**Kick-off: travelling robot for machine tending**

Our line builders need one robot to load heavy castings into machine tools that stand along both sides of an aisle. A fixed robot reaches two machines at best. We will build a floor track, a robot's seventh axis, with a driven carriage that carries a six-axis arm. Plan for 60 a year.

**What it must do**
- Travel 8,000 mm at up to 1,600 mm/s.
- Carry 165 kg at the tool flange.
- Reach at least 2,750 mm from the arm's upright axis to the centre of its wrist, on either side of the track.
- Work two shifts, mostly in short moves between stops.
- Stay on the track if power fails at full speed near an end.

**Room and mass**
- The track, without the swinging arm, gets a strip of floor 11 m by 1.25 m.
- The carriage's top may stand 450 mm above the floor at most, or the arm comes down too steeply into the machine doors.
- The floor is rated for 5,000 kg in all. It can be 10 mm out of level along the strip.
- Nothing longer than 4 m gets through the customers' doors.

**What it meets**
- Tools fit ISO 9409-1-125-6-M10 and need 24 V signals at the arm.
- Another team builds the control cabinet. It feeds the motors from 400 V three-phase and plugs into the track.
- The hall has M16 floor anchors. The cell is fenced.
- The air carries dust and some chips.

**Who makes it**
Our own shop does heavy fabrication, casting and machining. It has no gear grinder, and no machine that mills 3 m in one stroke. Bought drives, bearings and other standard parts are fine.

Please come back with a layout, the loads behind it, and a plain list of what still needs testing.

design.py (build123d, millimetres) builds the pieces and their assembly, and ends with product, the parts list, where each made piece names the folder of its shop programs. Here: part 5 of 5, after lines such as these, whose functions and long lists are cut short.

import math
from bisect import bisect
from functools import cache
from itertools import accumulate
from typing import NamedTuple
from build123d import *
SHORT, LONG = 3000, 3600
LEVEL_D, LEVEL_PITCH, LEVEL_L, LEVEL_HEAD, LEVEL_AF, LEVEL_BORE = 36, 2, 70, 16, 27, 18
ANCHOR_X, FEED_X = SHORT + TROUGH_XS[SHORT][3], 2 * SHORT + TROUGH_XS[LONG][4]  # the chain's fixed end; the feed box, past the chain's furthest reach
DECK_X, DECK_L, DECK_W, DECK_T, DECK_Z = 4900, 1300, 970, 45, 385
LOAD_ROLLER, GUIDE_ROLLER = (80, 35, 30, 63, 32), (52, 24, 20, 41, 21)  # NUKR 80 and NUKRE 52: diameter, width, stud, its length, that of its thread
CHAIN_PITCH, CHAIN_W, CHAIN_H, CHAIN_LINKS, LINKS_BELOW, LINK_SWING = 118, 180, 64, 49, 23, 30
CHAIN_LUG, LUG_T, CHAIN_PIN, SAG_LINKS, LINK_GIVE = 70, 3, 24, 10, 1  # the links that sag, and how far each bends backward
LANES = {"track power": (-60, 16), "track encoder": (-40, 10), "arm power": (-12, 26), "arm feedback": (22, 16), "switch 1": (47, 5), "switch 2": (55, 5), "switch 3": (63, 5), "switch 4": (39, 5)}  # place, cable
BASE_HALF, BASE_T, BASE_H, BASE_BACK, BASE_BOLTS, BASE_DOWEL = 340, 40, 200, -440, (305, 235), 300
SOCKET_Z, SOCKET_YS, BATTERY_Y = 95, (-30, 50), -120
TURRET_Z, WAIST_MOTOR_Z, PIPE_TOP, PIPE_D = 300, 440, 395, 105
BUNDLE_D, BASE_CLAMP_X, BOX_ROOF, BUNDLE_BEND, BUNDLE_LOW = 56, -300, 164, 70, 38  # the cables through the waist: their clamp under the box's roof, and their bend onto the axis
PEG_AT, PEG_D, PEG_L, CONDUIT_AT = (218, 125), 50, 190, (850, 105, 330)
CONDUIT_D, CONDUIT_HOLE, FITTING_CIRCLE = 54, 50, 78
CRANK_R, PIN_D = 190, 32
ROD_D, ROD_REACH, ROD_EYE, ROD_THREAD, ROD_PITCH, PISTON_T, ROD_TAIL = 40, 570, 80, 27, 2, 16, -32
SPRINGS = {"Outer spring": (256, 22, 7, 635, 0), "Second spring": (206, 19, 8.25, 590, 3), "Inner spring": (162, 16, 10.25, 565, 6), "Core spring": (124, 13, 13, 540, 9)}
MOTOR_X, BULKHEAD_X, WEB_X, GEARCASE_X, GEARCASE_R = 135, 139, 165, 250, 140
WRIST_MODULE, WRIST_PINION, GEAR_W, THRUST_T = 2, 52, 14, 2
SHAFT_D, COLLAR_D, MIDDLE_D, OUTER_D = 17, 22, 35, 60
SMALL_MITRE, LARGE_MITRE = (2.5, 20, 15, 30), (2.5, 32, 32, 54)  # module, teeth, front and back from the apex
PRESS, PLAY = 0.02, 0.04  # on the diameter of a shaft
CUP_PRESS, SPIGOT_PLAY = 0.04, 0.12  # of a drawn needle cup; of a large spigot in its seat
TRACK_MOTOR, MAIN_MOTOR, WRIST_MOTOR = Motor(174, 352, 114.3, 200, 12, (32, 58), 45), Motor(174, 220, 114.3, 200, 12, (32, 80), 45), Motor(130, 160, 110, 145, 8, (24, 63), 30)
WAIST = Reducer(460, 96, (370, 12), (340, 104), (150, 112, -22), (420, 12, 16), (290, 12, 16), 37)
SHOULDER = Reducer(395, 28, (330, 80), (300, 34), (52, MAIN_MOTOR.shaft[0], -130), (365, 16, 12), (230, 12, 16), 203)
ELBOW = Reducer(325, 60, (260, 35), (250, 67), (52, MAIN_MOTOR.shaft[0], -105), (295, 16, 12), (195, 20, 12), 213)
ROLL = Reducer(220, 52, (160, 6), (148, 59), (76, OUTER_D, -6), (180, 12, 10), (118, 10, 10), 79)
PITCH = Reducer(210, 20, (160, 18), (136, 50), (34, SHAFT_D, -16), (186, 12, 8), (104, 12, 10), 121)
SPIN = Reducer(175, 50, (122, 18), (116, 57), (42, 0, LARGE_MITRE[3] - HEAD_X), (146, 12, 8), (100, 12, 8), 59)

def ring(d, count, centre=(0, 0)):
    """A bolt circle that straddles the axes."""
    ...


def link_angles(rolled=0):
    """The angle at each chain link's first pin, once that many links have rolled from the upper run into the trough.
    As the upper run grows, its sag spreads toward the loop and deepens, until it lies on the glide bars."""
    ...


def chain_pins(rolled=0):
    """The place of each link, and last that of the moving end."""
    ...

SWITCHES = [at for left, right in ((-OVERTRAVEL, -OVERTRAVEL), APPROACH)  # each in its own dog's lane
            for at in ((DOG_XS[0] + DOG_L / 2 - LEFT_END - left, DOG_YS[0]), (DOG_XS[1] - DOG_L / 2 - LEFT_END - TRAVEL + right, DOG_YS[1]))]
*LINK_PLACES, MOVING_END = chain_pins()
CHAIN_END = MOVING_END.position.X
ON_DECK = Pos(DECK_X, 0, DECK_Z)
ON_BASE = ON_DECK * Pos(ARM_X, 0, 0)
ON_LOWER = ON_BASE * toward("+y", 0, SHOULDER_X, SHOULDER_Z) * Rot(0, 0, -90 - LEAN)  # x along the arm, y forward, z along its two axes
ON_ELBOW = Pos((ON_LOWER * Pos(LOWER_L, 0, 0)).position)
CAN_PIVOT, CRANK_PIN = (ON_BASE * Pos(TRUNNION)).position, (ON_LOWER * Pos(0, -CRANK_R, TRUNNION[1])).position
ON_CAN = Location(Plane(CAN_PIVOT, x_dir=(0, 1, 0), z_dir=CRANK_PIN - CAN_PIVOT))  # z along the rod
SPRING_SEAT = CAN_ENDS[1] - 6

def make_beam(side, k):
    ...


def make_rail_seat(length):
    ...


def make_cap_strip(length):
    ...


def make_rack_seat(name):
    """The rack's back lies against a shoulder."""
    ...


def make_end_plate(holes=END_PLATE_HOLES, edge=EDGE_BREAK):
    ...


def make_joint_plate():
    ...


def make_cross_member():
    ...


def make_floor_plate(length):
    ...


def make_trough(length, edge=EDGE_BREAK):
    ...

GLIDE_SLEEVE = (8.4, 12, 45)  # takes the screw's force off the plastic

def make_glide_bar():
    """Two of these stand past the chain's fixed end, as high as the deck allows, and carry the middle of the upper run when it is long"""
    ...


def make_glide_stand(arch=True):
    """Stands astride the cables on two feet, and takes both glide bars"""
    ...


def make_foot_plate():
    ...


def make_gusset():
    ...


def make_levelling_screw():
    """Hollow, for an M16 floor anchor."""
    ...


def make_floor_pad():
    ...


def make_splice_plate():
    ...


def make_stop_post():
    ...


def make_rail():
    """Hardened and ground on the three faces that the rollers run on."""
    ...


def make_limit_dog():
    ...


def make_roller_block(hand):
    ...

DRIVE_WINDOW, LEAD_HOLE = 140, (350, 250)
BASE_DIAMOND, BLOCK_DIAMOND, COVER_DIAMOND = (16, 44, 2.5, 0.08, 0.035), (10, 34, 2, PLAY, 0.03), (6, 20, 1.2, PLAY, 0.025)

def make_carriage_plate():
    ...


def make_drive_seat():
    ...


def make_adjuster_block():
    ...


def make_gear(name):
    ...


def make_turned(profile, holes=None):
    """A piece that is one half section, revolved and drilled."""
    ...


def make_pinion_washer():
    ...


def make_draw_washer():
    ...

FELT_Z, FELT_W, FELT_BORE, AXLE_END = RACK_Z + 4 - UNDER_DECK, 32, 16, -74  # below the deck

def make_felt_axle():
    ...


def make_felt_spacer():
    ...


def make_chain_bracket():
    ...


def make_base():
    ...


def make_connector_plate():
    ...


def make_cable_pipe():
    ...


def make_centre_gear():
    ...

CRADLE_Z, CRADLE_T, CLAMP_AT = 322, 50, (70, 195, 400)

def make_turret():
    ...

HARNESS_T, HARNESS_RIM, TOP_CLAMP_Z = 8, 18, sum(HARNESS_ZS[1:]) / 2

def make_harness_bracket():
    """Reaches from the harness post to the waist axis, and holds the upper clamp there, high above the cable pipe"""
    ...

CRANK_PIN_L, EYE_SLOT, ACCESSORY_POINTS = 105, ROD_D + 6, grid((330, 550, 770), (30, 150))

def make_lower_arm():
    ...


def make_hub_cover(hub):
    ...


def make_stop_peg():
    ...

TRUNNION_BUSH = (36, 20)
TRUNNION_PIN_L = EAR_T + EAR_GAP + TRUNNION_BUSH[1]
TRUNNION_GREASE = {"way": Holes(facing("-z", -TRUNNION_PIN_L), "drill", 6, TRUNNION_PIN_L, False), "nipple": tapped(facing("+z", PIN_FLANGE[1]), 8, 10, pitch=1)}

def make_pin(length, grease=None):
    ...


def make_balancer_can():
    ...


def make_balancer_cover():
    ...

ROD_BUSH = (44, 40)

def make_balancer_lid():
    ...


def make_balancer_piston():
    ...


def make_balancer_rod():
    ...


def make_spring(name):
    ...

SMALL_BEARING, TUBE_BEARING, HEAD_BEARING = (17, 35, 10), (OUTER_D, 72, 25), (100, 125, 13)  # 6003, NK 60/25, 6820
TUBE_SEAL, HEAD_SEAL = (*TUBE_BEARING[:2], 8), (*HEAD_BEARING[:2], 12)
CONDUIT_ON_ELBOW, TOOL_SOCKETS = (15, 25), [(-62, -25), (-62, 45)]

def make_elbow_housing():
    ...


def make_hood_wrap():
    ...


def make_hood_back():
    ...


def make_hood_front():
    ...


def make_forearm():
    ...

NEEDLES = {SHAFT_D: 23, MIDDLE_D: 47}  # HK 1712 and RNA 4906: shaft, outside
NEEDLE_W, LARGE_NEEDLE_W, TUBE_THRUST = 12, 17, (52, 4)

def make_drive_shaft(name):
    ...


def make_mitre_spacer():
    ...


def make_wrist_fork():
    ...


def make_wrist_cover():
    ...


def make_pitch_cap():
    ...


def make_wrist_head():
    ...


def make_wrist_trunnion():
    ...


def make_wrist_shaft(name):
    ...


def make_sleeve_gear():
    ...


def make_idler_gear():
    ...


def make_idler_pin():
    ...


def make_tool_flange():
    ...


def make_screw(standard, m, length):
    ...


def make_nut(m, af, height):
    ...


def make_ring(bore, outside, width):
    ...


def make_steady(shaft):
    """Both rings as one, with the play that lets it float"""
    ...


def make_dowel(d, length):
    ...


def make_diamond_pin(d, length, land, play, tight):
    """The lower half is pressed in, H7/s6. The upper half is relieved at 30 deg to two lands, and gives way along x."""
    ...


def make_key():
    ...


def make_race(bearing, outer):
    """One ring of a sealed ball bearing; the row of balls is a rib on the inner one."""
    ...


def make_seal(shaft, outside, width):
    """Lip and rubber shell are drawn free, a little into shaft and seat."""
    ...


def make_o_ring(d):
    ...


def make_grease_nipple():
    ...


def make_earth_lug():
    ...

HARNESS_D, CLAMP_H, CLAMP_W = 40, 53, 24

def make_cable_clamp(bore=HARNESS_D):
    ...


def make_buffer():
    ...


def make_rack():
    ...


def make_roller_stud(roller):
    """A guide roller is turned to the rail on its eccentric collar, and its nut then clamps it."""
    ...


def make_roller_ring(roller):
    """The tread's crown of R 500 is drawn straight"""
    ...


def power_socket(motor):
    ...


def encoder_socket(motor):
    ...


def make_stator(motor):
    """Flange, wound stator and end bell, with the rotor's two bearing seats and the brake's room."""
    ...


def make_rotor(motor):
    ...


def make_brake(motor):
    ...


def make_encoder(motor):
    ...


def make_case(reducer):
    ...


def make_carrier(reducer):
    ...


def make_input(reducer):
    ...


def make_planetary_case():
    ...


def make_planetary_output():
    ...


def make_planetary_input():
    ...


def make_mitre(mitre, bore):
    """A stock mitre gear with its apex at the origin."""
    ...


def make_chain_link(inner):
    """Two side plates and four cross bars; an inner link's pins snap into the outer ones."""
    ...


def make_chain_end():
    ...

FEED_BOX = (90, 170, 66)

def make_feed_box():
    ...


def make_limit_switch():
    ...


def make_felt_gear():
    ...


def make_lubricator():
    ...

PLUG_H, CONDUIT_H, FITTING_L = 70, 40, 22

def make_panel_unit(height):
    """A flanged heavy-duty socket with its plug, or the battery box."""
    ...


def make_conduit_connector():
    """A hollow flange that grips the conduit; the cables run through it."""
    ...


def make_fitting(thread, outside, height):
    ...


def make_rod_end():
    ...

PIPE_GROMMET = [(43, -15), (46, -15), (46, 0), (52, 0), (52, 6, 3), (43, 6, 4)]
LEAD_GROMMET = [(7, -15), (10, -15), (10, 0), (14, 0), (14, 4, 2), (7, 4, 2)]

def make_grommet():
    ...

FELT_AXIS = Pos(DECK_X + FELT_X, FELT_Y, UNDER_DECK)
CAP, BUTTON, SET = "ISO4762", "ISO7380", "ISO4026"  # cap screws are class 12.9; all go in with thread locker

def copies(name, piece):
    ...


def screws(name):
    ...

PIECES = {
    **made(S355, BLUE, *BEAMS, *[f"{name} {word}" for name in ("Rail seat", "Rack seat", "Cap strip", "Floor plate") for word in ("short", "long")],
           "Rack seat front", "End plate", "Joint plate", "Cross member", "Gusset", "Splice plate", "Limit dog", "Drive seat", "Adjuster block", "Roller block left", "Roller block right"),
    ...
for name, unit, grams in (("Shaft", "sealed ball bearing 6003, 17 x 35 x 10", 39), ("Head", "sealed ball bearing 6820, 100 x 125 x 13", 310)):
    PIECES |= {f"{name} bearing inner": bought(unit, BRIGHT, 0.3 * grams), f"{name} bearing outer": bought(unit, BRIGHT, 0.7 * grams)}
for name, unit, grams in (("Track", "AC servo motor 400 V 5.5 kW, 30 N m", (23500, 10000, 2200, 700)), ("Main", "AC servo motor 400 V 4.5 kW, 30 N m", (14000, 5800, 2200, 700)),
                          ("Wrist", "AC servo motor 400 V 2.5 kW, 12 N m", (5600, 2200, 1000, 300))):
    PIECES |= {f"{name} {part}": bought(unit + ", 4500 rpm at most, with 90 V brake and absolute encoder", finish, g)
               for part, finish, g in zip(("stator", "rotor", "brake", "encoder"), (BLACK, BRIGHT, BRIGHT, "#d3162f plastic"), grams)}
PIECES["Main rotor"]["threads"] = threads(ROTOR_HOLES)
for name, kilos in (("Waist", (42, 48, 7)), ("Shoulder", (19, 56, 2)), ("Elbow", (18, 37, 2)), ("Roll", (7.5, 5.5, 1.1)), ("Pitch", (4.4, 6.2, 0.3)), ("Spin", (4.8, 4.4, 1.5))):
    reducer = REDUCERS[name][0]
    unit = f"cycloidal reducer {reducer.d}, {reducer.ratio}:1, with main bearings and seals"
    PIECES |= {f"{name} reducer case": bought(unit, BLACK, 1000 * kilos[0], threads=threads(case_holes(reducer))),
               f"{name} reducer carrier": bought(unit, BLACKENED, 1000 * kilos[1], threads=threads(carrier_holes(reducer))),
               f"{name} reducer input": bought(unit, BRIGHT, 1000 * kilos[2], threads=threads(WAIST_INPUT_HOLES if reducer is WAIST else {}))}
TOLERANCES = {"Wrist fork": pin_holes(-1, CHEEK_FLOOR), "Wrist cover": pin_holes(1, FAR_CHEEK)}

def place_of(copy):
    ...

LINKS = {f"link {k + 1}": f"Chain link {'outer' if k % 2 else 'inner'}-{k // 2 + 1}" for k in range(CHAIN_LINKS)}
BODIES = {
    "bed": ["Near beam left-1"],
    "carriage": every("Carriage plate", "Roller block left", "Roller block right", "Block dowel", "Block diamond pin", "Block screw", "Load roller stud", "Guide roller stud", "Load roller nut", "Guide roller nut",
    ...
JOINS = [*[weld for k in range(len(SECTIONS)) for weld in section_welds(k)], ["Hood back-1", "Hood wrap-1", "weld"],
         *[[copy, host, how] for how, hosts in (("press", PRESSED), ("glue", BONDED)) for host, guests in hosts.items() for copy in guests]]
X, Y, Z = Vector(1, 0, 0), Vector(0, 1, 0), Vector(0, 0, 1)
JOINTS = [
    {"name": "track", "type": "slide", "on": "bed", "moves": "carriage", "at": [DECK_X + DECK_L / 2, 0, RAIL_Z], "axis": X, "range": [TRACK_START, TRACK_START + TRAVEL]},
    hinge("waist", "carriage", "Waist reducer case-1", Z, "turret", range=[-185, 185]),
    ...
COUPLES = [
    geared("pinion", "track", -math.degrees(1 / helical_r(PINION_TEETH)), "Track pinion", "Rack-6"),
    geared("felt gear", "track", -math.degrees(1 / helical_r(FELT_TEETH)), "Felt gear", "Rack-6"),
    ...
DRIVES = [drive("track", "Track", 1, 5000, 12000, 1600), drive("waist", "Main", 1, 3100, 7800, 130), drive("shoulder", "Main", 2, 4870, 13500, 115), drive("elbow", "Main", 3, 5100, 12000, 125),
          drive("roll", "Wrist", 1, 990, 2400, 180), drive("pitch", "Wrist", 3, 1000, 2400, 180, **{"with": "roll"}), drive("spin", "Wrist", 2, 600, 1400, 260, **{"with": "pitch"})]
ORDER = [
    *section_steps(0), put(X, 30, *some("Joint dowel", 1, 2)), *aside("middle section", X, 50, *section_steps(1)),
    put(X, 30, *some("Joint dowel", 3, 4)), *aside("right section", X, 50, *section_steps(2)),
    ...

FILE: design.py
# ---------------------------------------------------------------- at work: fetch on the near side, carry along the track, set down on the far side
# chain links rolled, then waist, shoulder, elbow, roll, pitch, spin; seconds
STATIONS = [((0, 0, 0, 0, 0, 0, 0), 0), ((-9, -70, 60, 55, 0, 20, 0), 1.9), ((-9, -70, 95, 70, 0, 65, 90), 0.9), ((-9, -70, 45, 60, 90, 30, 90), 0.9),
            ((8, 60, 45, 60, 0, 30, -90), 3), ((8, 60, 90, 70, 0, 70, -90), 0.9), ((0, 0, 0, 0, 0, 0, 0), 1.7)]
FREE_LINKS = f"link {CHAIN_LINKS - 3}", f"link {CHAIN_LINKS - 1}"  # these two find their own angles, as the loop rises and falls with each link


def show():
    for (start, _), (end, seconds) in zip(STATIONS, STATIONS[1:]):
        count = max(abs(end[0] - start[0]), 1)
        for k in range(1, count + 1):
            rolled, *angles = [a + (b - a) * k / count for a, b in zip(start, end)]
            chain = {name: now - drawn for name, now, drawn in zip(LINKS, link_angles(round(rolled)), link_angles()) if name not in FREE_LINKS}
            arm = dict(zip(("waist", "shoulder", "elbow", "roll", "pitch", "spin"), angles))
            yield {"move": {"track": chain_pins(round(rolled))[-1].position.X - CHAIN_END, **arm, **chain}, "seconds": seconds / count, "steady": count > 1}


# ---------------------------------------------------------------- cables
def via(body, frame, *points):
    """Points (x, y, z, direction) of a cable's way, in a frame of that body."""
    return [[body, (frame * Pos(p[:3])).position, (frame * Pos(Vector(p[3]).normalized())).position - frame.position] for p in points]


def cable(d, *ways, finish="black rubber"):
    return {"d": d, "finish": finish, "through": [point for way in ways for point in way]}


def plug(body, size, k, encoder=False):
    motor = {"Track": TRACK_MOTOR, "Main": MAIN_MOTOR, "Wrist": WRIST_MOTOR}[size]
    socket = encoder_socket(motor) * Pos(0, 0, 20) if encoder else power_socket(motor) * Pos(0, 0, 24)
    return via(body, place_of(f"{size} stator-{k}") * socket, (0, 0, 0, -Z))


def chain_cable(lane, *onward):
    """From the feed box along the trough's floor, under the glide stands, and through every link to the carriage."""
    y, d = LANES[lane]
    return cable(d, via("bed", place_of("Feed box-1"), (-FEED_BOX[0] / 2, y, CHAIN_H / 2, -X), *[(x, y, d / 2 + 0.5, -X) for x in (-250, ANCHOR_X - FEED_X + 200)], (ANCHOR_X - FEED_X + 10, y, CHAIN_H / 2, -X)),
                 *[via(name, place_of(copy), (CHAIN_PITCH / 2, y, 0, X)) for name, copy in LINKS.items()],
                 via("carriage", MOVING_END, (CHAIN_LUG + 10, y, 0, X)), *onward)


def from_socket(k, dy, dz):
    return via("carriage", ON_BASE, (BASE_BACK + 8, SOCKET_YS[k] + dy, SOCKET_Z + dz, X))


# The fourteen cables through the waist are robot cables, rated for a twist of 360 deg a metre each way. They are clamped in the base and at the harness bracket,
# and lie loose and untied between: in a bow that gives them slack, and then straight up the axis, clear of the pipe
CLAMP_FACES = (-CLAMP_W / 2, CLAMP_W / 2)
WAIST_WAY = [*via("carriage", ON_BASE, *[(BASE_CLAMP_X + x, 0, BOX_ROOF - CLAMP_H, X) for x in CLAMP_FACES], (-BUNDLE_BEND, 0, BUNDLE_LOW, X), (0, 0, BUNDLE_LOW + BUNDLE_BEND, Z)),
             *via("turret", ON_BASE, *[(0, 0, TOP_CLAMP_Z + z, Z) for z in CLAMP_FACES])]


def in_bundle(x, y):
    """The way from clamp to clamp, at that place beside the waist axis."""
    return [[body, at + Y.cross(heading) * x + Y * y, heading] for body, at, heading in WAIST_WAY]


def up_the_pipe(k, dy, dz, x, y):
    """From a socket in the base through the hollow waist."""
    return [*from_socket(k, dy, dz), *in_bundle(x, y)]


# The harness of the upper arm: through the waist, down beside the shoulder, round the far side of the shoulder, in through its cover, up the lower arm and through the conduit
CONDUIT_WAY = [*via("lower arm", place_of("Conduit connector-1"), (0, 0, CONDUIT_H, Z)),
               *via("forearm", ON_ELBOW, (305, 560, 95, (0.5, 0, 1)), (360, 440, 205, -Y), (345, 150, 85, (-0.1, -1, -0.6)), (WEB_X + CONDUIT_H, *CONDUIT_ON_ELBOW, -X))]
HARNESS_WAY = [*in_bundle(0, 7),
               *via("turret", ON_BASE, (41, 46, 739, (1, 0.95, 0)), (82, 85, 682, -Z), (80, 88, 545, -Z), *[(CLAMP_AT[0], CLAMP_AT[1] + y, CLAMP_AT[2] + CLAMP_H, Y) for y in CLAMP_FACES],
                    (95, 300, 458, (0.4, 1, 0.2)), (215, 430, 570, (1, 0, 1))),
               *via("lower arm", ON_LOWER, (0, 0, 350, -Z), (0, 0, 278, -Z), (68, 8, 212, (1, 0.15, 0)), (220, 45, 212, (1, 0.3, 0)), (420, 90, 225, (1, 0.1, 0.1)), (680, 105, 248, X),
                    (CONDUIT_AT[0] - 56, CONDUIT_AT[1], 254, X), (*CONDUIT_AT[:2], CONDUIT_AT[2] - FITTING_L + 2, Z)),
               *CONDUIT_WAY, *via("forearm", ON_ELBOW, (WEB_X - FITTING_L, *CONDUIT_ON_ELBOW, -X))]


def branch(d, place, contact, *points, to=()):
    """One cable of the harness: from its contacts (socket, y, z) in the base, at its place (y, z) in the bundle, and on under the hood."""
    offset, way = Vector(0, *place), []
    for (body, at, heading), (_, _, after) in zip(HARNESS_WAY[::-1], [HARNESS_WAY[-1], *HARNESS_WAY[::-1]]):
        offset -= (after + heading) * (offset.dot(heading) / (1 + after.dot(heading)))
        way.insert(0, [body, at + offset, heading])
    return cable(d, from_socket(*contact), way, via("forearm", ON_ELBOW, *points), to)


# The controller has a cabinet of its own, with the seven servo amplifiers, the brake outputs and the stop buttons; its three cables plug into the feed box.
# Rails: motors 400 V three-phase from the amplifiers (peak 45 A track, 40 A each main axis, 22 A each wrist axis), with earth; brakes 90 V DC, 0.5 A each;
# encoders 5 V, 0.3 A each; switches and tool 24 V, 2 A. With the cabinet off, the 6 V battery box keeps the arm's six encoders alive by its lead to the
# second base connector, and the battery on amplifier 7 keeps the track's alive by a pair in its encoder cable.
# The cabinet fuses each rail. Earth: from the feed box to a screw of its own in the bed, from the power connector to one in the arm's base, and to each motor.
# The machine works inside a fence, whose gate lies in the stop circuit; rack and pinion are open.
# Stop circuit: the stop buttons and both limit switches work a safety relay, which opens the two contactors that feed amplifiers and brakes; without current the brakes close.
# Switches 3 and 4 tell the cabinet's safe speed monitor that an end zone begins. From there it opens the stop circuit as soon as the carriage is faster than its
# braking ramp. From full speed the drive stops in 240 mm; the brake alone leaves the buffers 0.4 kJ at most. Switches 1 and 2 are the final limits.
# Track: amplifier 7 and brake by its power cable (4 x 6 + 2 x 1 mm2), encoder input 7 by its encoder cable, the four switches by a lead each.
# Arm: amplifiers 1 to 6 and brakes by the power cable (4 mm2 for main axes, 2.5 mm2 for the wrist) to the first base connector; encoder inputs 1 to 6 and
# tool signals by the feedback cable to the second. From there each motor with its brake, each encoder and each tool socket has a screened cable of its own, unbroken to its plug.
CABLES = [
    chain_cable("arm power", via("carriage", place_of("Base connector-1"), (0, 0, PLUG_H, -Z))),
    chain_cable("arm feedback", via("carriage", place_of("Base connector-2"), (0, 0, PLUG_H, -Z))),
    chain_cable("track power", via("carriage", ON_DECK, (290, -140, 190, (1, -1.2, 0.7)), (350, -240, 390, Z)), plug("carriage", "Track", 1)),
    chain_cable("track encoder", via("carriage", ON_DECK, (305, -125, 190, (1, -1.2, 0.7)), (368, -236, 400, Z)), plug("carriage", "Track", 1, True)),
    *[chain_cable(f"switch {k}", via("carriage", ON_DECK, (290 + 2 * u, 150, 130 + 2 * v, (1, 1.4, -0.8)), *[(LEAD_HOLE[0] + u, LEAD_HOLE[1] + v, z, -Z) for z in (10, -42)],
                                           *[(x - 15 * u, y - 50, -DECK_T - 24, (u, 0.5, 0))] * (k > 2), (x - 3 * u, y - 21, -DECK_T - 24, Y)))
      for k, (x, y), (u, v) in zip((1, 2, 3, 4), SWITCHES, ring(8, 4))],
    cable(6, via("bed", place_of("Feed box-1"), (25, 60, FEED_BOX[2], Z), (70, 125, 110, (1, 1, 0))), via("bed", place_of("Earth lug-1"), (30, 0, 4.5, -X)), finish="green plastic"),
    cable(6, via("carriage", place_of("Base connector-1"), (0, -36, 30, -Y)), via("carriage", place_of("Earth lug-2"), (70, 10, 8, -X), (30, 0, 4.5, -X)), finish="green plastic"),
    cable(5, via("carriage", place_of("Battery box-1"), (0, 0, -14, -Z)), via("carriage", ON_BASE, (BASE_BACK + 60, SOCKET_YS[0], SOCKET_Z + 48, Y), (BASE_BACK + 8, SOCKET_YS[1], SOCKET_Z + 27, -X))),
    cable(14, up_the_pipe(0, -9, 18, -8, -19), via("turret", ON_BASE, (-56, -54, 745, (-1, -0.7, 0)), (-155, -112, 690, (-0.7, -0.7, -1))), plug("turret", "Main", 1)),
    cable(8, up_the_pipe(1, 0, 12, -20, -10), via("turret", ON_BASE, (-50, -27, 719, (-1, -0.6, 0.15)), (-112, -135, 698, (-0.3, -1, -0.4))), plug("turret", "Main", 1, True)),
    cable(14, up_the_pipe(0, -9, 0, 8, -19), via("turret", ON_BASE, (40, -62, 735, (0.8, -1, 0)), (140, -200, 675, (0.2, -1, -0.2))), plug("turret", "Main", 2)),
    cable(8, up_the_pipe(1, -12, 0, 20, -10), via("turret", ON_BASE, (48, -40, 718, (0.9, -1, 0)), (112, -150, 672, (0.2, -1, -0.2)), (150, -290, 672, (1, -1, 0))), plug("turret", "Main", 2, True)),
    cable(CONDUIT_D, CONDUIT_WAY, finish="grey plastic"),
    branch(14, (7, -7), (0, 9, 0), (101, 14, -30, (0, -0.3, -1)), (85, -40, -130, (-1, -1, -0.7)), (36, -102, -158, (-1, -1, 0)), to=plug("forearm", "Main", 3)),
    branch(6, (0, -15), (1, -12, 12), (120, 8, -20, (0, -0.3, -1)), (112, -80, -100, -Y), (30, -195, -105, -X), to=plug("forearm", "Main", 3, True)),
    branch(13, (-7, -7), (0, 9, 18), (100, -36, 18, -Y), (98, -150, 30, (-0.1, -1, 0.2)), (35, -236, 70, (-1, -0.4, 1)), (7, -241, 117, Z), to=plug("forearm", "Wrist", 1)),
    branch(6, (-16, 3), (1, 12, -12), (118, -26, 30, -Y), (118, -180, 20, -Y), (30, -234, 30, -X), (-43, -200, 125, Z), to=plug("forearm", "Wrist", 1, True)),
    branch(13, (-7, 7), (0, -9, -18), (100, -36, 42, -Y), (102, -170, 62, (0, -1, 0.2)), (70, -240, 150, (-0.5, 0, 1)), (7, -241, 251, Z), to=plug("forearm", "Wrist", 2)),
    branch(6, (0, 15), (1, 12, -24), (117, -12, 58, -Y), (118, -185, 58, -Y), (50, -218, 200, (-1, 0, 0.8)), (-43, -200, 262, Z), to=plug("forearm", "Wrist", 2, True)),
    branch(13, (7, 7), (0, 9, -18), (101, 22, 76, Z), (52, 35, 155, (-1, 0.1, 0.5)), to=plug("forearm", "Wrist", 3)),
    branch(6, (15, 0), (1, 12, 0), (120, 38, 52, Z), (70, 8, 150, (-1, 0, 0.5)), (-5, 18, 195, (-1, 0.2, 0.6)), to=plug("forearm", "Wrist", 3, True)),
    branch(6, (-16, -3), (1, -12, -24), (120, -28, 0, (0, -1, -0.8)), (WEB_X - FITTING_L, *TOOL_SOCKETS[0], X)),
    branch(6, (-6, 16), (1, 0, -24), (122, -26, 44, -Y), (WEB_X - FITTING_L, *TOOL_SOCKETS[1], X)),
]

if __name__ == "__main__":
    assembly = Compound(children=[
        *copies("Near beam left", make_beam(-1, 0)),  # Near beam left
        *copies("Far beam left", make_beam(1, 0)),  # Far beam left
        *copies("Near beam middle", make_beam(-1, 1)),  # Near beam middle
        *copies("Far beam middle", make_beam(1, 1)),  # Far beam middle
        *copies("Near beam right", make_beam(-1, 2)),  # Near beam right
        *copies("Far beam right", make_beam(1, 2)),  # Far beam right
        *copies("Rail seat short", make_rail_seat(SHORT)),  # Rail seat short
        *copies("Rack seat short", make_rack_seat("Rack seat short")),  # Rack seat short
        *copies("Rack seat front", make_rack_seat("Rack seat front")),  # Rack seat front
        *copies("Cap strip short", make_cap_strip(SHORT)),  # Cap strip short
        *copies("Floor plate short", make_floor_plate(SHORT)),  # Floor plate short
        *copies("Trough short", make_trough(SHORT)),  # Trough short
        *copies("Rail seat long", make_rail_seat(LONG)),  # Rail seat long
        *copies("Rack seat long", make_rack_seat("Rack seat long")),  # Rack seat long
        *copies("Cap strip long", make_cap_strip(LONG)),  # Cap strip long
        *copies("Floor plate long", make_floor_plate(LONG)),  # Floor plate long
        *copies("Trough long", make_trough(LONG)),  # Trough long
        *copies("End plate", make_end_plate()),  # End plate
        *copies("Joint plate", make_joint_plate()),  # Joint plate
        *copies("Cross member", make_cross_member()),  # Cross member
        *copies("Foot plate", make_foot_plate()),  # Foot plate
        *copies("Gusset", make_gusset()),  # Gusset
        *copies("Levelling screw", make_levelling_screw()),  # Levelling screw
        *copies("Floor pad", make_floor_pad()),  # Floor pad
        *copies("Splice plate", make_splice_plate()),  # Splice plate
        *copies("Stop post", make_stop_post()),  # Stop post
        *copies("Buffer", make_buffer()),  # Buffer
        *copies("Rail", make_rail()),  # Rail
        *copies("Rack", make_rack()),  # Rack
        *copies("Limit dog", make_limit_dog()),  # Limit dog
        *copies("Feed box", make_feed_box()),  # Feed box
        *copies("Glide stand", make_glide_stand()),  # Glide stand
        *copies("Glide bar", make_glide_bar()),  # Glide bar
        *copies("Glide sleeve", make_ring(*GLIDE_SLEEVE)),  # Glide sleeve
        *copies("Joint dowel", make_dowel(16, 40)),  # Joint dowel
        *copies("Levelling nut", make_nut(LEVEL_D, 55, 18)),  # Levelling nut
        *copies("Chain end", make_chain_end()),  # Chain end
        *copies("Chain link inner", make_chain_link(True)),  # Chain link inner
        *copies("Chain link outer", make_chain_link(False)),  # Chain link outer
        *copies("Carriage plate", make_carriage_plate()),  # Carriage plate
        *copies("Roller block left", make_roller_block(1)),  # Roller block left
        *copies("Roller block right", make_roller_block(-1)),  # Roller block right
        *copies("Block dowel", make_dowel(10, 30)),  # Block dowel
        *copies("Block diamond pin", make_diamond_pin(*BLOCK_DIAMOND)),  # Block diamond pin
        *copies("Load roller stud", make_roller_stud(LOAD_ROLLER)),  # Load roller stud
        *copies("Load roller", make_roller_ring(LOAD_ROLLER)),  # Load roller
        *copies("Load roller nut", make_nut(30, 46, 15)),  # Load roller nut
        *copies("Guide roller stud", make_roller_stud(GUIDE_ROLLER)),  # Guide roller stud
        *copies("Guide roller", make_roller_ring(GUIDE_ROLLER)),  # Guide roller
        *copies("Guide roller nut", make_nut(20, 30, 10)),  # Guide roller nut
        *copies("Guide roller washer", make_ring(21, 37, 3)),  # Guide roller washer
        *copies("Backlash nut", make_nut(8, 13, 4)),  # Backlash nut
        *copies("Limit switch", make_limit_switch()),  # Limit switch
        *copies("Drive seat", make_drive_seat()),  # Drive seat
        *copies("Adjuster block", make_adjuster_block()),  # Adjuster block
        *copies("Pinion washer", make_pinion_washer()),  # Pinion washer
        *copies("Draw washer", make_draw_washer()),  # Draw washer
        *copies("Felt axle", make_felt_axle()),  # Felt axle
        *copies("Felt spacer", make_felt_spacer()),  # Felt spacer
        *copies("Felt gear", make_felt_gear()),  # Felt gear
        *copies("Lubricator", make_lubricator()),  # Lubricator
        *copies("Lead grommet", make_turned(LEAD_GROMMET)),  # Lead grommet
        *copies("Chain nut", make_nut(8, 13, 9.2)),  # Chain nut
        *copies("Earth lug", make_earth_lug()),  # Earth lug
        *copies("Chain bracket", make_chain_bracket()),  # Chain bracket
        *copies("Seat washer", make_ring(13, 24, 2.5)),  # Seat washer
        *copies("Track gearbox case", make_planetary_case()),  # Track gearbox case
        *copies("Track gearbox input", make_planetary_input()),  # Track gearbox input
        *copies("Track gearbox output", make_planetary_output()),  # Track gearbox output
        *copies("Track stator", make_stator(TRACK_MOTOR)),  # Track stator
        *copies("Track rotor", make_rotor(TRACK_MOTOR)),  # Track rotor
        *copies("Track brake", make_brake(TRACK_MOTOR)),  # Track brake
        *copies("Track encoder", make_encoder(TRACK_MOTOR)),  # Track encoder
        *copies("Main stator", make_stator(MAIN_MOTOR)),  # Main stator
        *copies("Main rotor", make_rotor(MAIN_MOTOR)),  # Main rotor
        *copies("Main brake", make_brake(MAIN_MOTOR)),  # Main brake
        *copies("Main encoder", make_encoder(MAIN_MOTOR)),  # Main encoder
        *copies("Wrist stator", make_stator(WRIST_MOTOR)),  # Wrist stator
        *copies("Wrist rotor", make_rotor(WRIST_MOTOR)),  # Wrist rotor
        *copies("Wrist brake", make_brake(WRIST_MOTOR)),  # Wrist brake
        *copies("Wrist encoder", make_encoder(WRIST_MOTOR)),  # Wrist encoder
        *copies("Waist reducer case", make_case(WAIST)),  # Waist reducer case
        *copies("Waist reducer carrier", make_carrier(WAIST)),  # Waist reducer carrier
        *copies("Waist reducer input", make_input(WAIST)),  # Waist reducer input
        *copies("Shoulder reducer case", make_case(SHOULDER)),  # Shoulder reducer case
        *copies("Shoulder reducer carrier", make_carrier(SHOULDER)),  # Shoulder reducer carrier
        *copies("Shoulder reducer input", make_input(SHOULDER)),  # Shoulder reducer input
        *copies("Elbow reducer case", make_case(ELBOW)),  # Elbow reducer case
        *copies("Elbow reducer carrier", make_carrier(ELBOW)),  # Elbow reducer carrier
        *copies("Elbow reducer input", make_input(ELBOW)),  # Elbow reducer input
        *copies("Roll reducer case", make_case(ROLL)),  # Roll reducer case
        *copies("Roll reducer carrier", make_carrier(ROLL)),  # Roll reducer carrier
        *copies("Roll reducer input", make_input(ROLL)),  # Roll reducer input
        *copies("Pitch reducer case", make_case(PITCH)),  # Pitch reducer case
        *copies("Pitch reducer carrier", make_carrier(PITCH)),  # Pitch reducer carrier
        *copies("Pitch reducer input", make_input(PITCH)),  # Pitch reducer input
        *copies("Spin reducer case", make_case(SPIN)),  # Spin reducer case
        *copies("Spin reducer carrier", make_carrier(SPIN)),  # Spin reducer carrier
        *copies("Spin reducer input", make_input(SPIN)),  # Spin reducer input
        *copies("Track pinion", make_gear("Track pinion")),  # Track pinion
        *copies("Waist pinion", make_gear("Waist pinion")),  # Waist pinion
        *copies("Wrist pinion", make_gear("Wrist pinion")),  # Wrist pinion
        *copies("Pitch wheel", make_gear("Pitch wheel")),  # Pitch wheel
        *copies("Spin wheel", make_gear("Spin wheel")),  # Spin wheel
        *copies("Roll wheel", make_gear("Roll wheel")),  # Roll wheel
        *copies("Train gear", make_gear("Train gear")),  # Train gear
        *copies("Base", make_base()),  # Base
        *copies("Connector plate", make_connector_plate()),  # Connector plate
        *copies("Cable pipe", make_cable_pipe()),  # Cable pipe
        *copies("Centre gear", make_centre_gear()),  # Centre gear
        *copies("Turret", make_turret()),  # Turret
        *copies("Lower arm", make_lower_arm()),  # Lower arm
        *copies("Stop peg", make_stop_peg()),  # Stop peg
        *copies("Grommet", make_grommet()),  # Grommet
        *copies("Pipe grommet", make_turned(PIPE_GROMMET)),  # Pipe grommet
        *copies("Base dowel", make_dowel(16, 40)),  # Base dowel
        *copies("Base diamond pin", make_diamond_pin(*BASE_DIAMOND)),  # Base diamond pin
        *copies("Base washer", make_ring(21, 37, 3)),  # Base washer
        *copies("Base connector", make_panel_unit(PLUG_H)),  # Base connector
        *copies("Battery box", make_panel_unit(40)),  # Battery box
        *copies("Pipe seal", make_seal(PIPE_D, 130, 12)),  # Pipe seal
        *copies("Shoulder cover", make_hub_cover("shoulder")),  # Shoulder cover
        *copies("Elbow cover", make_hub_cover("elbow")),  # Elbow cover
        *copies("Crank pin", make_pin(CRANK_PIN_L)),  # Crank pin
        *copies("Trunnion pin", make_pin(TRUNNION_PIN_L, TRUNNION_GREASE)),  # Trunnion pin
        *copies("Trunnion bush", make_ring(PIN_D, *TRUNNION_BUSH)),  # Trunnion bush
        *copies("Balancer can", make_balancer_can()),  # Balancer can
        *copies("Balancer cover", make_balancer_cover()),  # Balancer cover
        *copies("Balancer lid", make_balancer_lid()),  # Balancer lid
        *copies("Balancer piston", make_balancer_piston()),  # Balancer piston
        *copies("Balancer rod", make_balancer_rod()),  # Balancer rod
        *copies("Rod end", make_rod_end()),  # Rod end
        *copies("Rod bush", make_ring(ROD_D, *ROD_BUSH)),  # Rod bush
        *copies("Outer spring", make_spring("Outer spring")),  # Outer spring
        *copies("Second spring", make_spring("Second spring")),  # Second spring
        *copies("Inner spring", make_spring("Inner spring")),  # Inner spring
        *copies("Core spring", make_spring("Core spring")),  # Core spring
        *copies("Piston nut", make_nut(ROD_THREAD, 41, 13.5)),  # Piston nut
        *copies("Cable clamp", make_cable_clamp()),  # Cable clamp
        *copies("Harness bracket", make_harness_bracket()),  # Harness bracket
        *copies("Waist cable clamp", make_cable_clamp(BUNDLE_D)),  # Waist cable clamp
        *copies("Elbow housing", make_elbow_housing()),  # Elbow housing
        *copies("Hood wrap", make_hood_wrap()),  # Hood wrap
        *copies("Hood back", make_hood_back()),  # Hood back
        *copies("Hood front", make_hood_front()),  # Hood front
        *copies("Forearm", make_forearm()),  # Forearm
        *copies("Conduit connector", make_conduit_connector()),  # Conduit connector
        *copies("Tool socket", make_fitting(25, 50, 45)),  # Tool socket
        *copies("Centre shaft", make_drive_shaft("Centre shaft")),  # Centre shaft
        *copies("Middle tube", make_drive_shaft("Middle tube")),  # Middle tube
        *copies("Outer tube", make_drive_shaft("Outer tube")),  # Outer tube
        *copies("Tube seal", make_seal(*TUBE_SEAL)),  # Tube seal
        *copies("Key", make_key()),  # Key
        *copies("Shaft bearing inner", make_race(SMALL_BEARING, False)),  # Shaft bearing inner
        *copies("Shaft bearing outer", make_race(SMALL_BEARING, True)),  # Shaft bearing outer
        *copies("Tube bearing", make_ring(OUTER_D + PLAY, *TUBE_BEARING[1:])),  # Tube bearing
        *copies("Head seal", make_seal(*HEAD_SEAL)),  # Head seal
        *copies("Head bearing inner", make_race(HEAD_BEARING, False)),  # Head bearing inner
        *copies("Head bearing outer", make_race(HEAD_BEARING, True)),  # Head bearing outer
        *copies("Small needle bearing", make_ring(SHAFT_D + PLAY, NEEDLES[SHAFT_D] + CUP_PRESS, NEEDLE_W)),  # Small needle bearing
        *copies("Large needle bearing", make_ring(MIDDLE_D + PLAY, NEEDLES[MIDDLE_D] - PLAY, LARGE_NEEDLE_W)),  # Large needle bearing
        *copies("Thrust washer", make_ring(SHAFT_D + 0.2, 30, THRUST_T - PLAY)),  # Thrust washer
        *copies("Small mitre gear", make_mitre(SMALL_MITRE, SHAFT_D)),  # Small mitre gear
        *copies("Large mitre gear", make_mitre(LARGE_MITRE, MIDDLE_D)),  # Large mitre gear
        *copies("Wrist fork", make_wrist_fork()),  # Wrist fork
        *copies("Wrist cover", make_wrist_cover()),  # Wrist cover
        *copies("Wrist head", make_wrist_head()),  # Wrist head
        *copies("Wrist trunnion", make_wrist_trunnion()),  # Wrist trunnion
        *copies("Sleeve gear", make_sleeve_gear()),  # Sleeve gear
        *copies("Idler gear", make_idler_gear()),  # Idler gear
        *copies("Idler pin", make_idler_pin()),  # Idler pin
        *copies("Pitch cap", make_pitch_cap()),  # Pitch cap
        *copies("Tool flange", make_tool_flange()),  # Tool flange
        *copies("Cross shaft", make_wrist_shaft("Cross shaft")),  # Cross shaft
        *copies("Pitch shaft", make_wrist_shaft("Pitch shaft")),  # Pitch shaft
        *copies("Cover dowel", make_dowel(6, 20)),  # Cover dowel
        *copies("Cover diamond pin", make_diamond_pin(*COVER_DIAMOND)),  # Cover diamond pin
        *copies("Sealing cap", make_ring(0, SMALL_BEARING[1] + 0.3, 7)),  # Sealing cap
        *copies("Shaft steady bearing", make_steady(SHAFT_D)),  # Shaft steady bearing
        *copies("Tube steady bearing", make_steady(MIDDLE_D)),  # Tube steady bearing
        *copies("Tube thrust bearing", make_ring(MIDDLE_D + 0.2, TUBE_THRUST[0], TUBE_THRUST[1] - PLAY)),  # Tube thrust bearing

        *copies("Mitre spacer", make_mitre_spacer()),  # Mitre spacer
        *copies("Grease nipple", make_grease_nipple()),  # Grease nipple
        *copies("Grease plug", make_screw(SET, 8, 8)),  # Grease plug
        *copies("O-ring 50", make_o_ring(50)),  # O-ring 50
        *copies("O-ring 84", make_o_ring(84)),  # O-ring 84
        *copies("O-ring 105", make_o_ring(105)),  # O-ring 105
        *copies("O-ring 110", make_o_ring(110)),  # O-ring 110
        *copies("O-ring 114", make_o_ring(114)),  # O-ring 114
        *copies("O-ring 122", make_o_ring(122)),  # O-ring 122
        *copies("O-ring 160", make_o_ring(160)),  # O-ring 160
        *copies("O-ring 174", make_o_ring(174)),  # O-ring 174
        *copies("O-ring 260", make_o_ring(260)),  # O-ring 260
        *copies("O-ring 330", make_o_ring(330)),  # O-ring 330
        *copies("O-ring 370", make_o_ring(370)),  # O-ring 370
        *screws("Chain bolt"),  # Chain bolt
        *screws("Earth screw"),  # Earth screw
        *screws("Draw bolt"),  # Draw bolt
        *screws("Wrist set screw"),  # Wrist set screw
        *screws("Rail screw"),  # Rail screw
        *screws("Rack screw"),  # Rack screw
        *screws("Splice screw"),  # Splice screw
        *screws("Post screw"),  # Post screw
        *screws("Dog screw"),  # Dog screw
        *screws("Trough screw"),  # Trough screw
        *screws("Stand screw"),  # Stand screw
        *screws("Glide screw"),  # Glide screw
        *screws("Chain screw"),  # Chain screw
        *screws("Block screw"),  # Block screw
        *screws("Switch screw"),  # Switch screw
        *screws("Seat screw"),  # Seat screw
        *screws("Adjuster screw"),  # Adjuster screw
        *screws("Backlash screw"),  # Backlash screw
        *screws("Gearbox screw"),  # Gearbox screw
        *screws("Pinion screw"),  # Pinion screw
        *screws("Track motor screw"),  # Track motor screw
        *screws("Bracket screw"),  # Bracket screw
        *screws("Base bolt"),  # Base bolt
        *screws("Plate screw"),  # Plate screw
        *screws("Connector screw"),  # Connector screw
        *screws("Pipe screw"),  # Pipe screw
        *screws("Harness screw"),  # Harness screw
        *screws("Centre gear screw"),  # Centre gear screw
        *screws("Waist case screw"),  # Waist case screw
        *screws("Waist carrier screw"),  # Waist carrier screw
        *screws("Main motor screw"),  # Main motor screw
        *screws("Shoulder case screw"),  # Shoulder case screw
        *screws("Shoulder carrier screw"),  # Shoulder carrier screw
        *screws("Elbow case screw"),  # Elbow case screw
        *screws("Elbow carrier screw"),  # Elbow carrier screw
        *screws("Peg screw"),  # Peg screw
        *screws("Cover screw"),  # Cover screw
        *screws("Pin screw"),  # Pin screw
        *screws("Lid screw"),  # Lid screw
        *screws("Wrist motor screw"),  # Wrist motor screw
        *screws("Hood front screw"),  # Hood front screw
        *screws("Hood screw"),  # Hood screw
        *screws("Conduit screw"),  # Conduit screw
        *screws("Forearm screw"),  # Forearm screw
        *screws("Roll carrier screw"),  # Roll carrier screw
        *screws("Fork screw"),  # Fork screw
        *screws("Wrist trunnion screw"),  # Wrist trunnion screw
        *screws("Pitch carrier screw"),  # Pitch carrier screw
        *screws("Pitch case screw"),  # Pitch case screw
        *screws("Pitch cap screw"),  # Pitch cap screw
        *screws("Wrist cover screw"),  # Wrist cover screw
        *screws("Spin case screw"),  # Spin case screw
        *screws("Tool flange screw"),  # Tool flange screw
    ])

    product = {
        "name": "Robot floor track with a six-axis arm",
        "yearly": 60,
        "pieces": PIECES,
        "tolerances": TOLERANCES,
        "bodies": BODIES,
        "joins": JOINS,
        "joints": JOINTS,
        "couples": COUPLES,
        "loops": [{"between": ["balancer rod", "lower arm"], "at": CRANK_PIN, "axis": Y}, {"between": [f"link {CHAIN_LINKS}", "carriage"], "at": MOVING_END.position, "axis": Y}],
        "springs": [{"copy": f"{name}-1", "from": ["balancer", (ON_CAN * Pos(0, 0, SPRING_SEAT - spring[4])).position], "to": ["balancer rod", place_of(f"{name}-1").position]} for name, spring in SPRINGS.items()],
        "drives": DRIVES,
        "tools": [{"on": "Tool flange-1", "at": place_of("Tool flange-1").position, "payload_kg": 165}],
        "carries": [{"on": ["Tool flange-1"], "newtons": 1620}],  # it stands with this load; for work at speed it is anchored through the levelling screws
        "cables": CABLES,
        "order": ORDER,
        "show": list(show()),
        "spec": {"grams": 4400000,
                 "volts": 400, "mates": [["Tool flange-1", "PCD 125"]],
                 "flows": [{"of": "grease", "bar": 4, "in": (FELT_AXIS * Pos(0, 0, AXLE_END + 16)).position, "out": (FELT_AXIS * Pos(6, 0, FELT_Z + FELT_W / 2)).position, "bore": 2.5}]},
    }
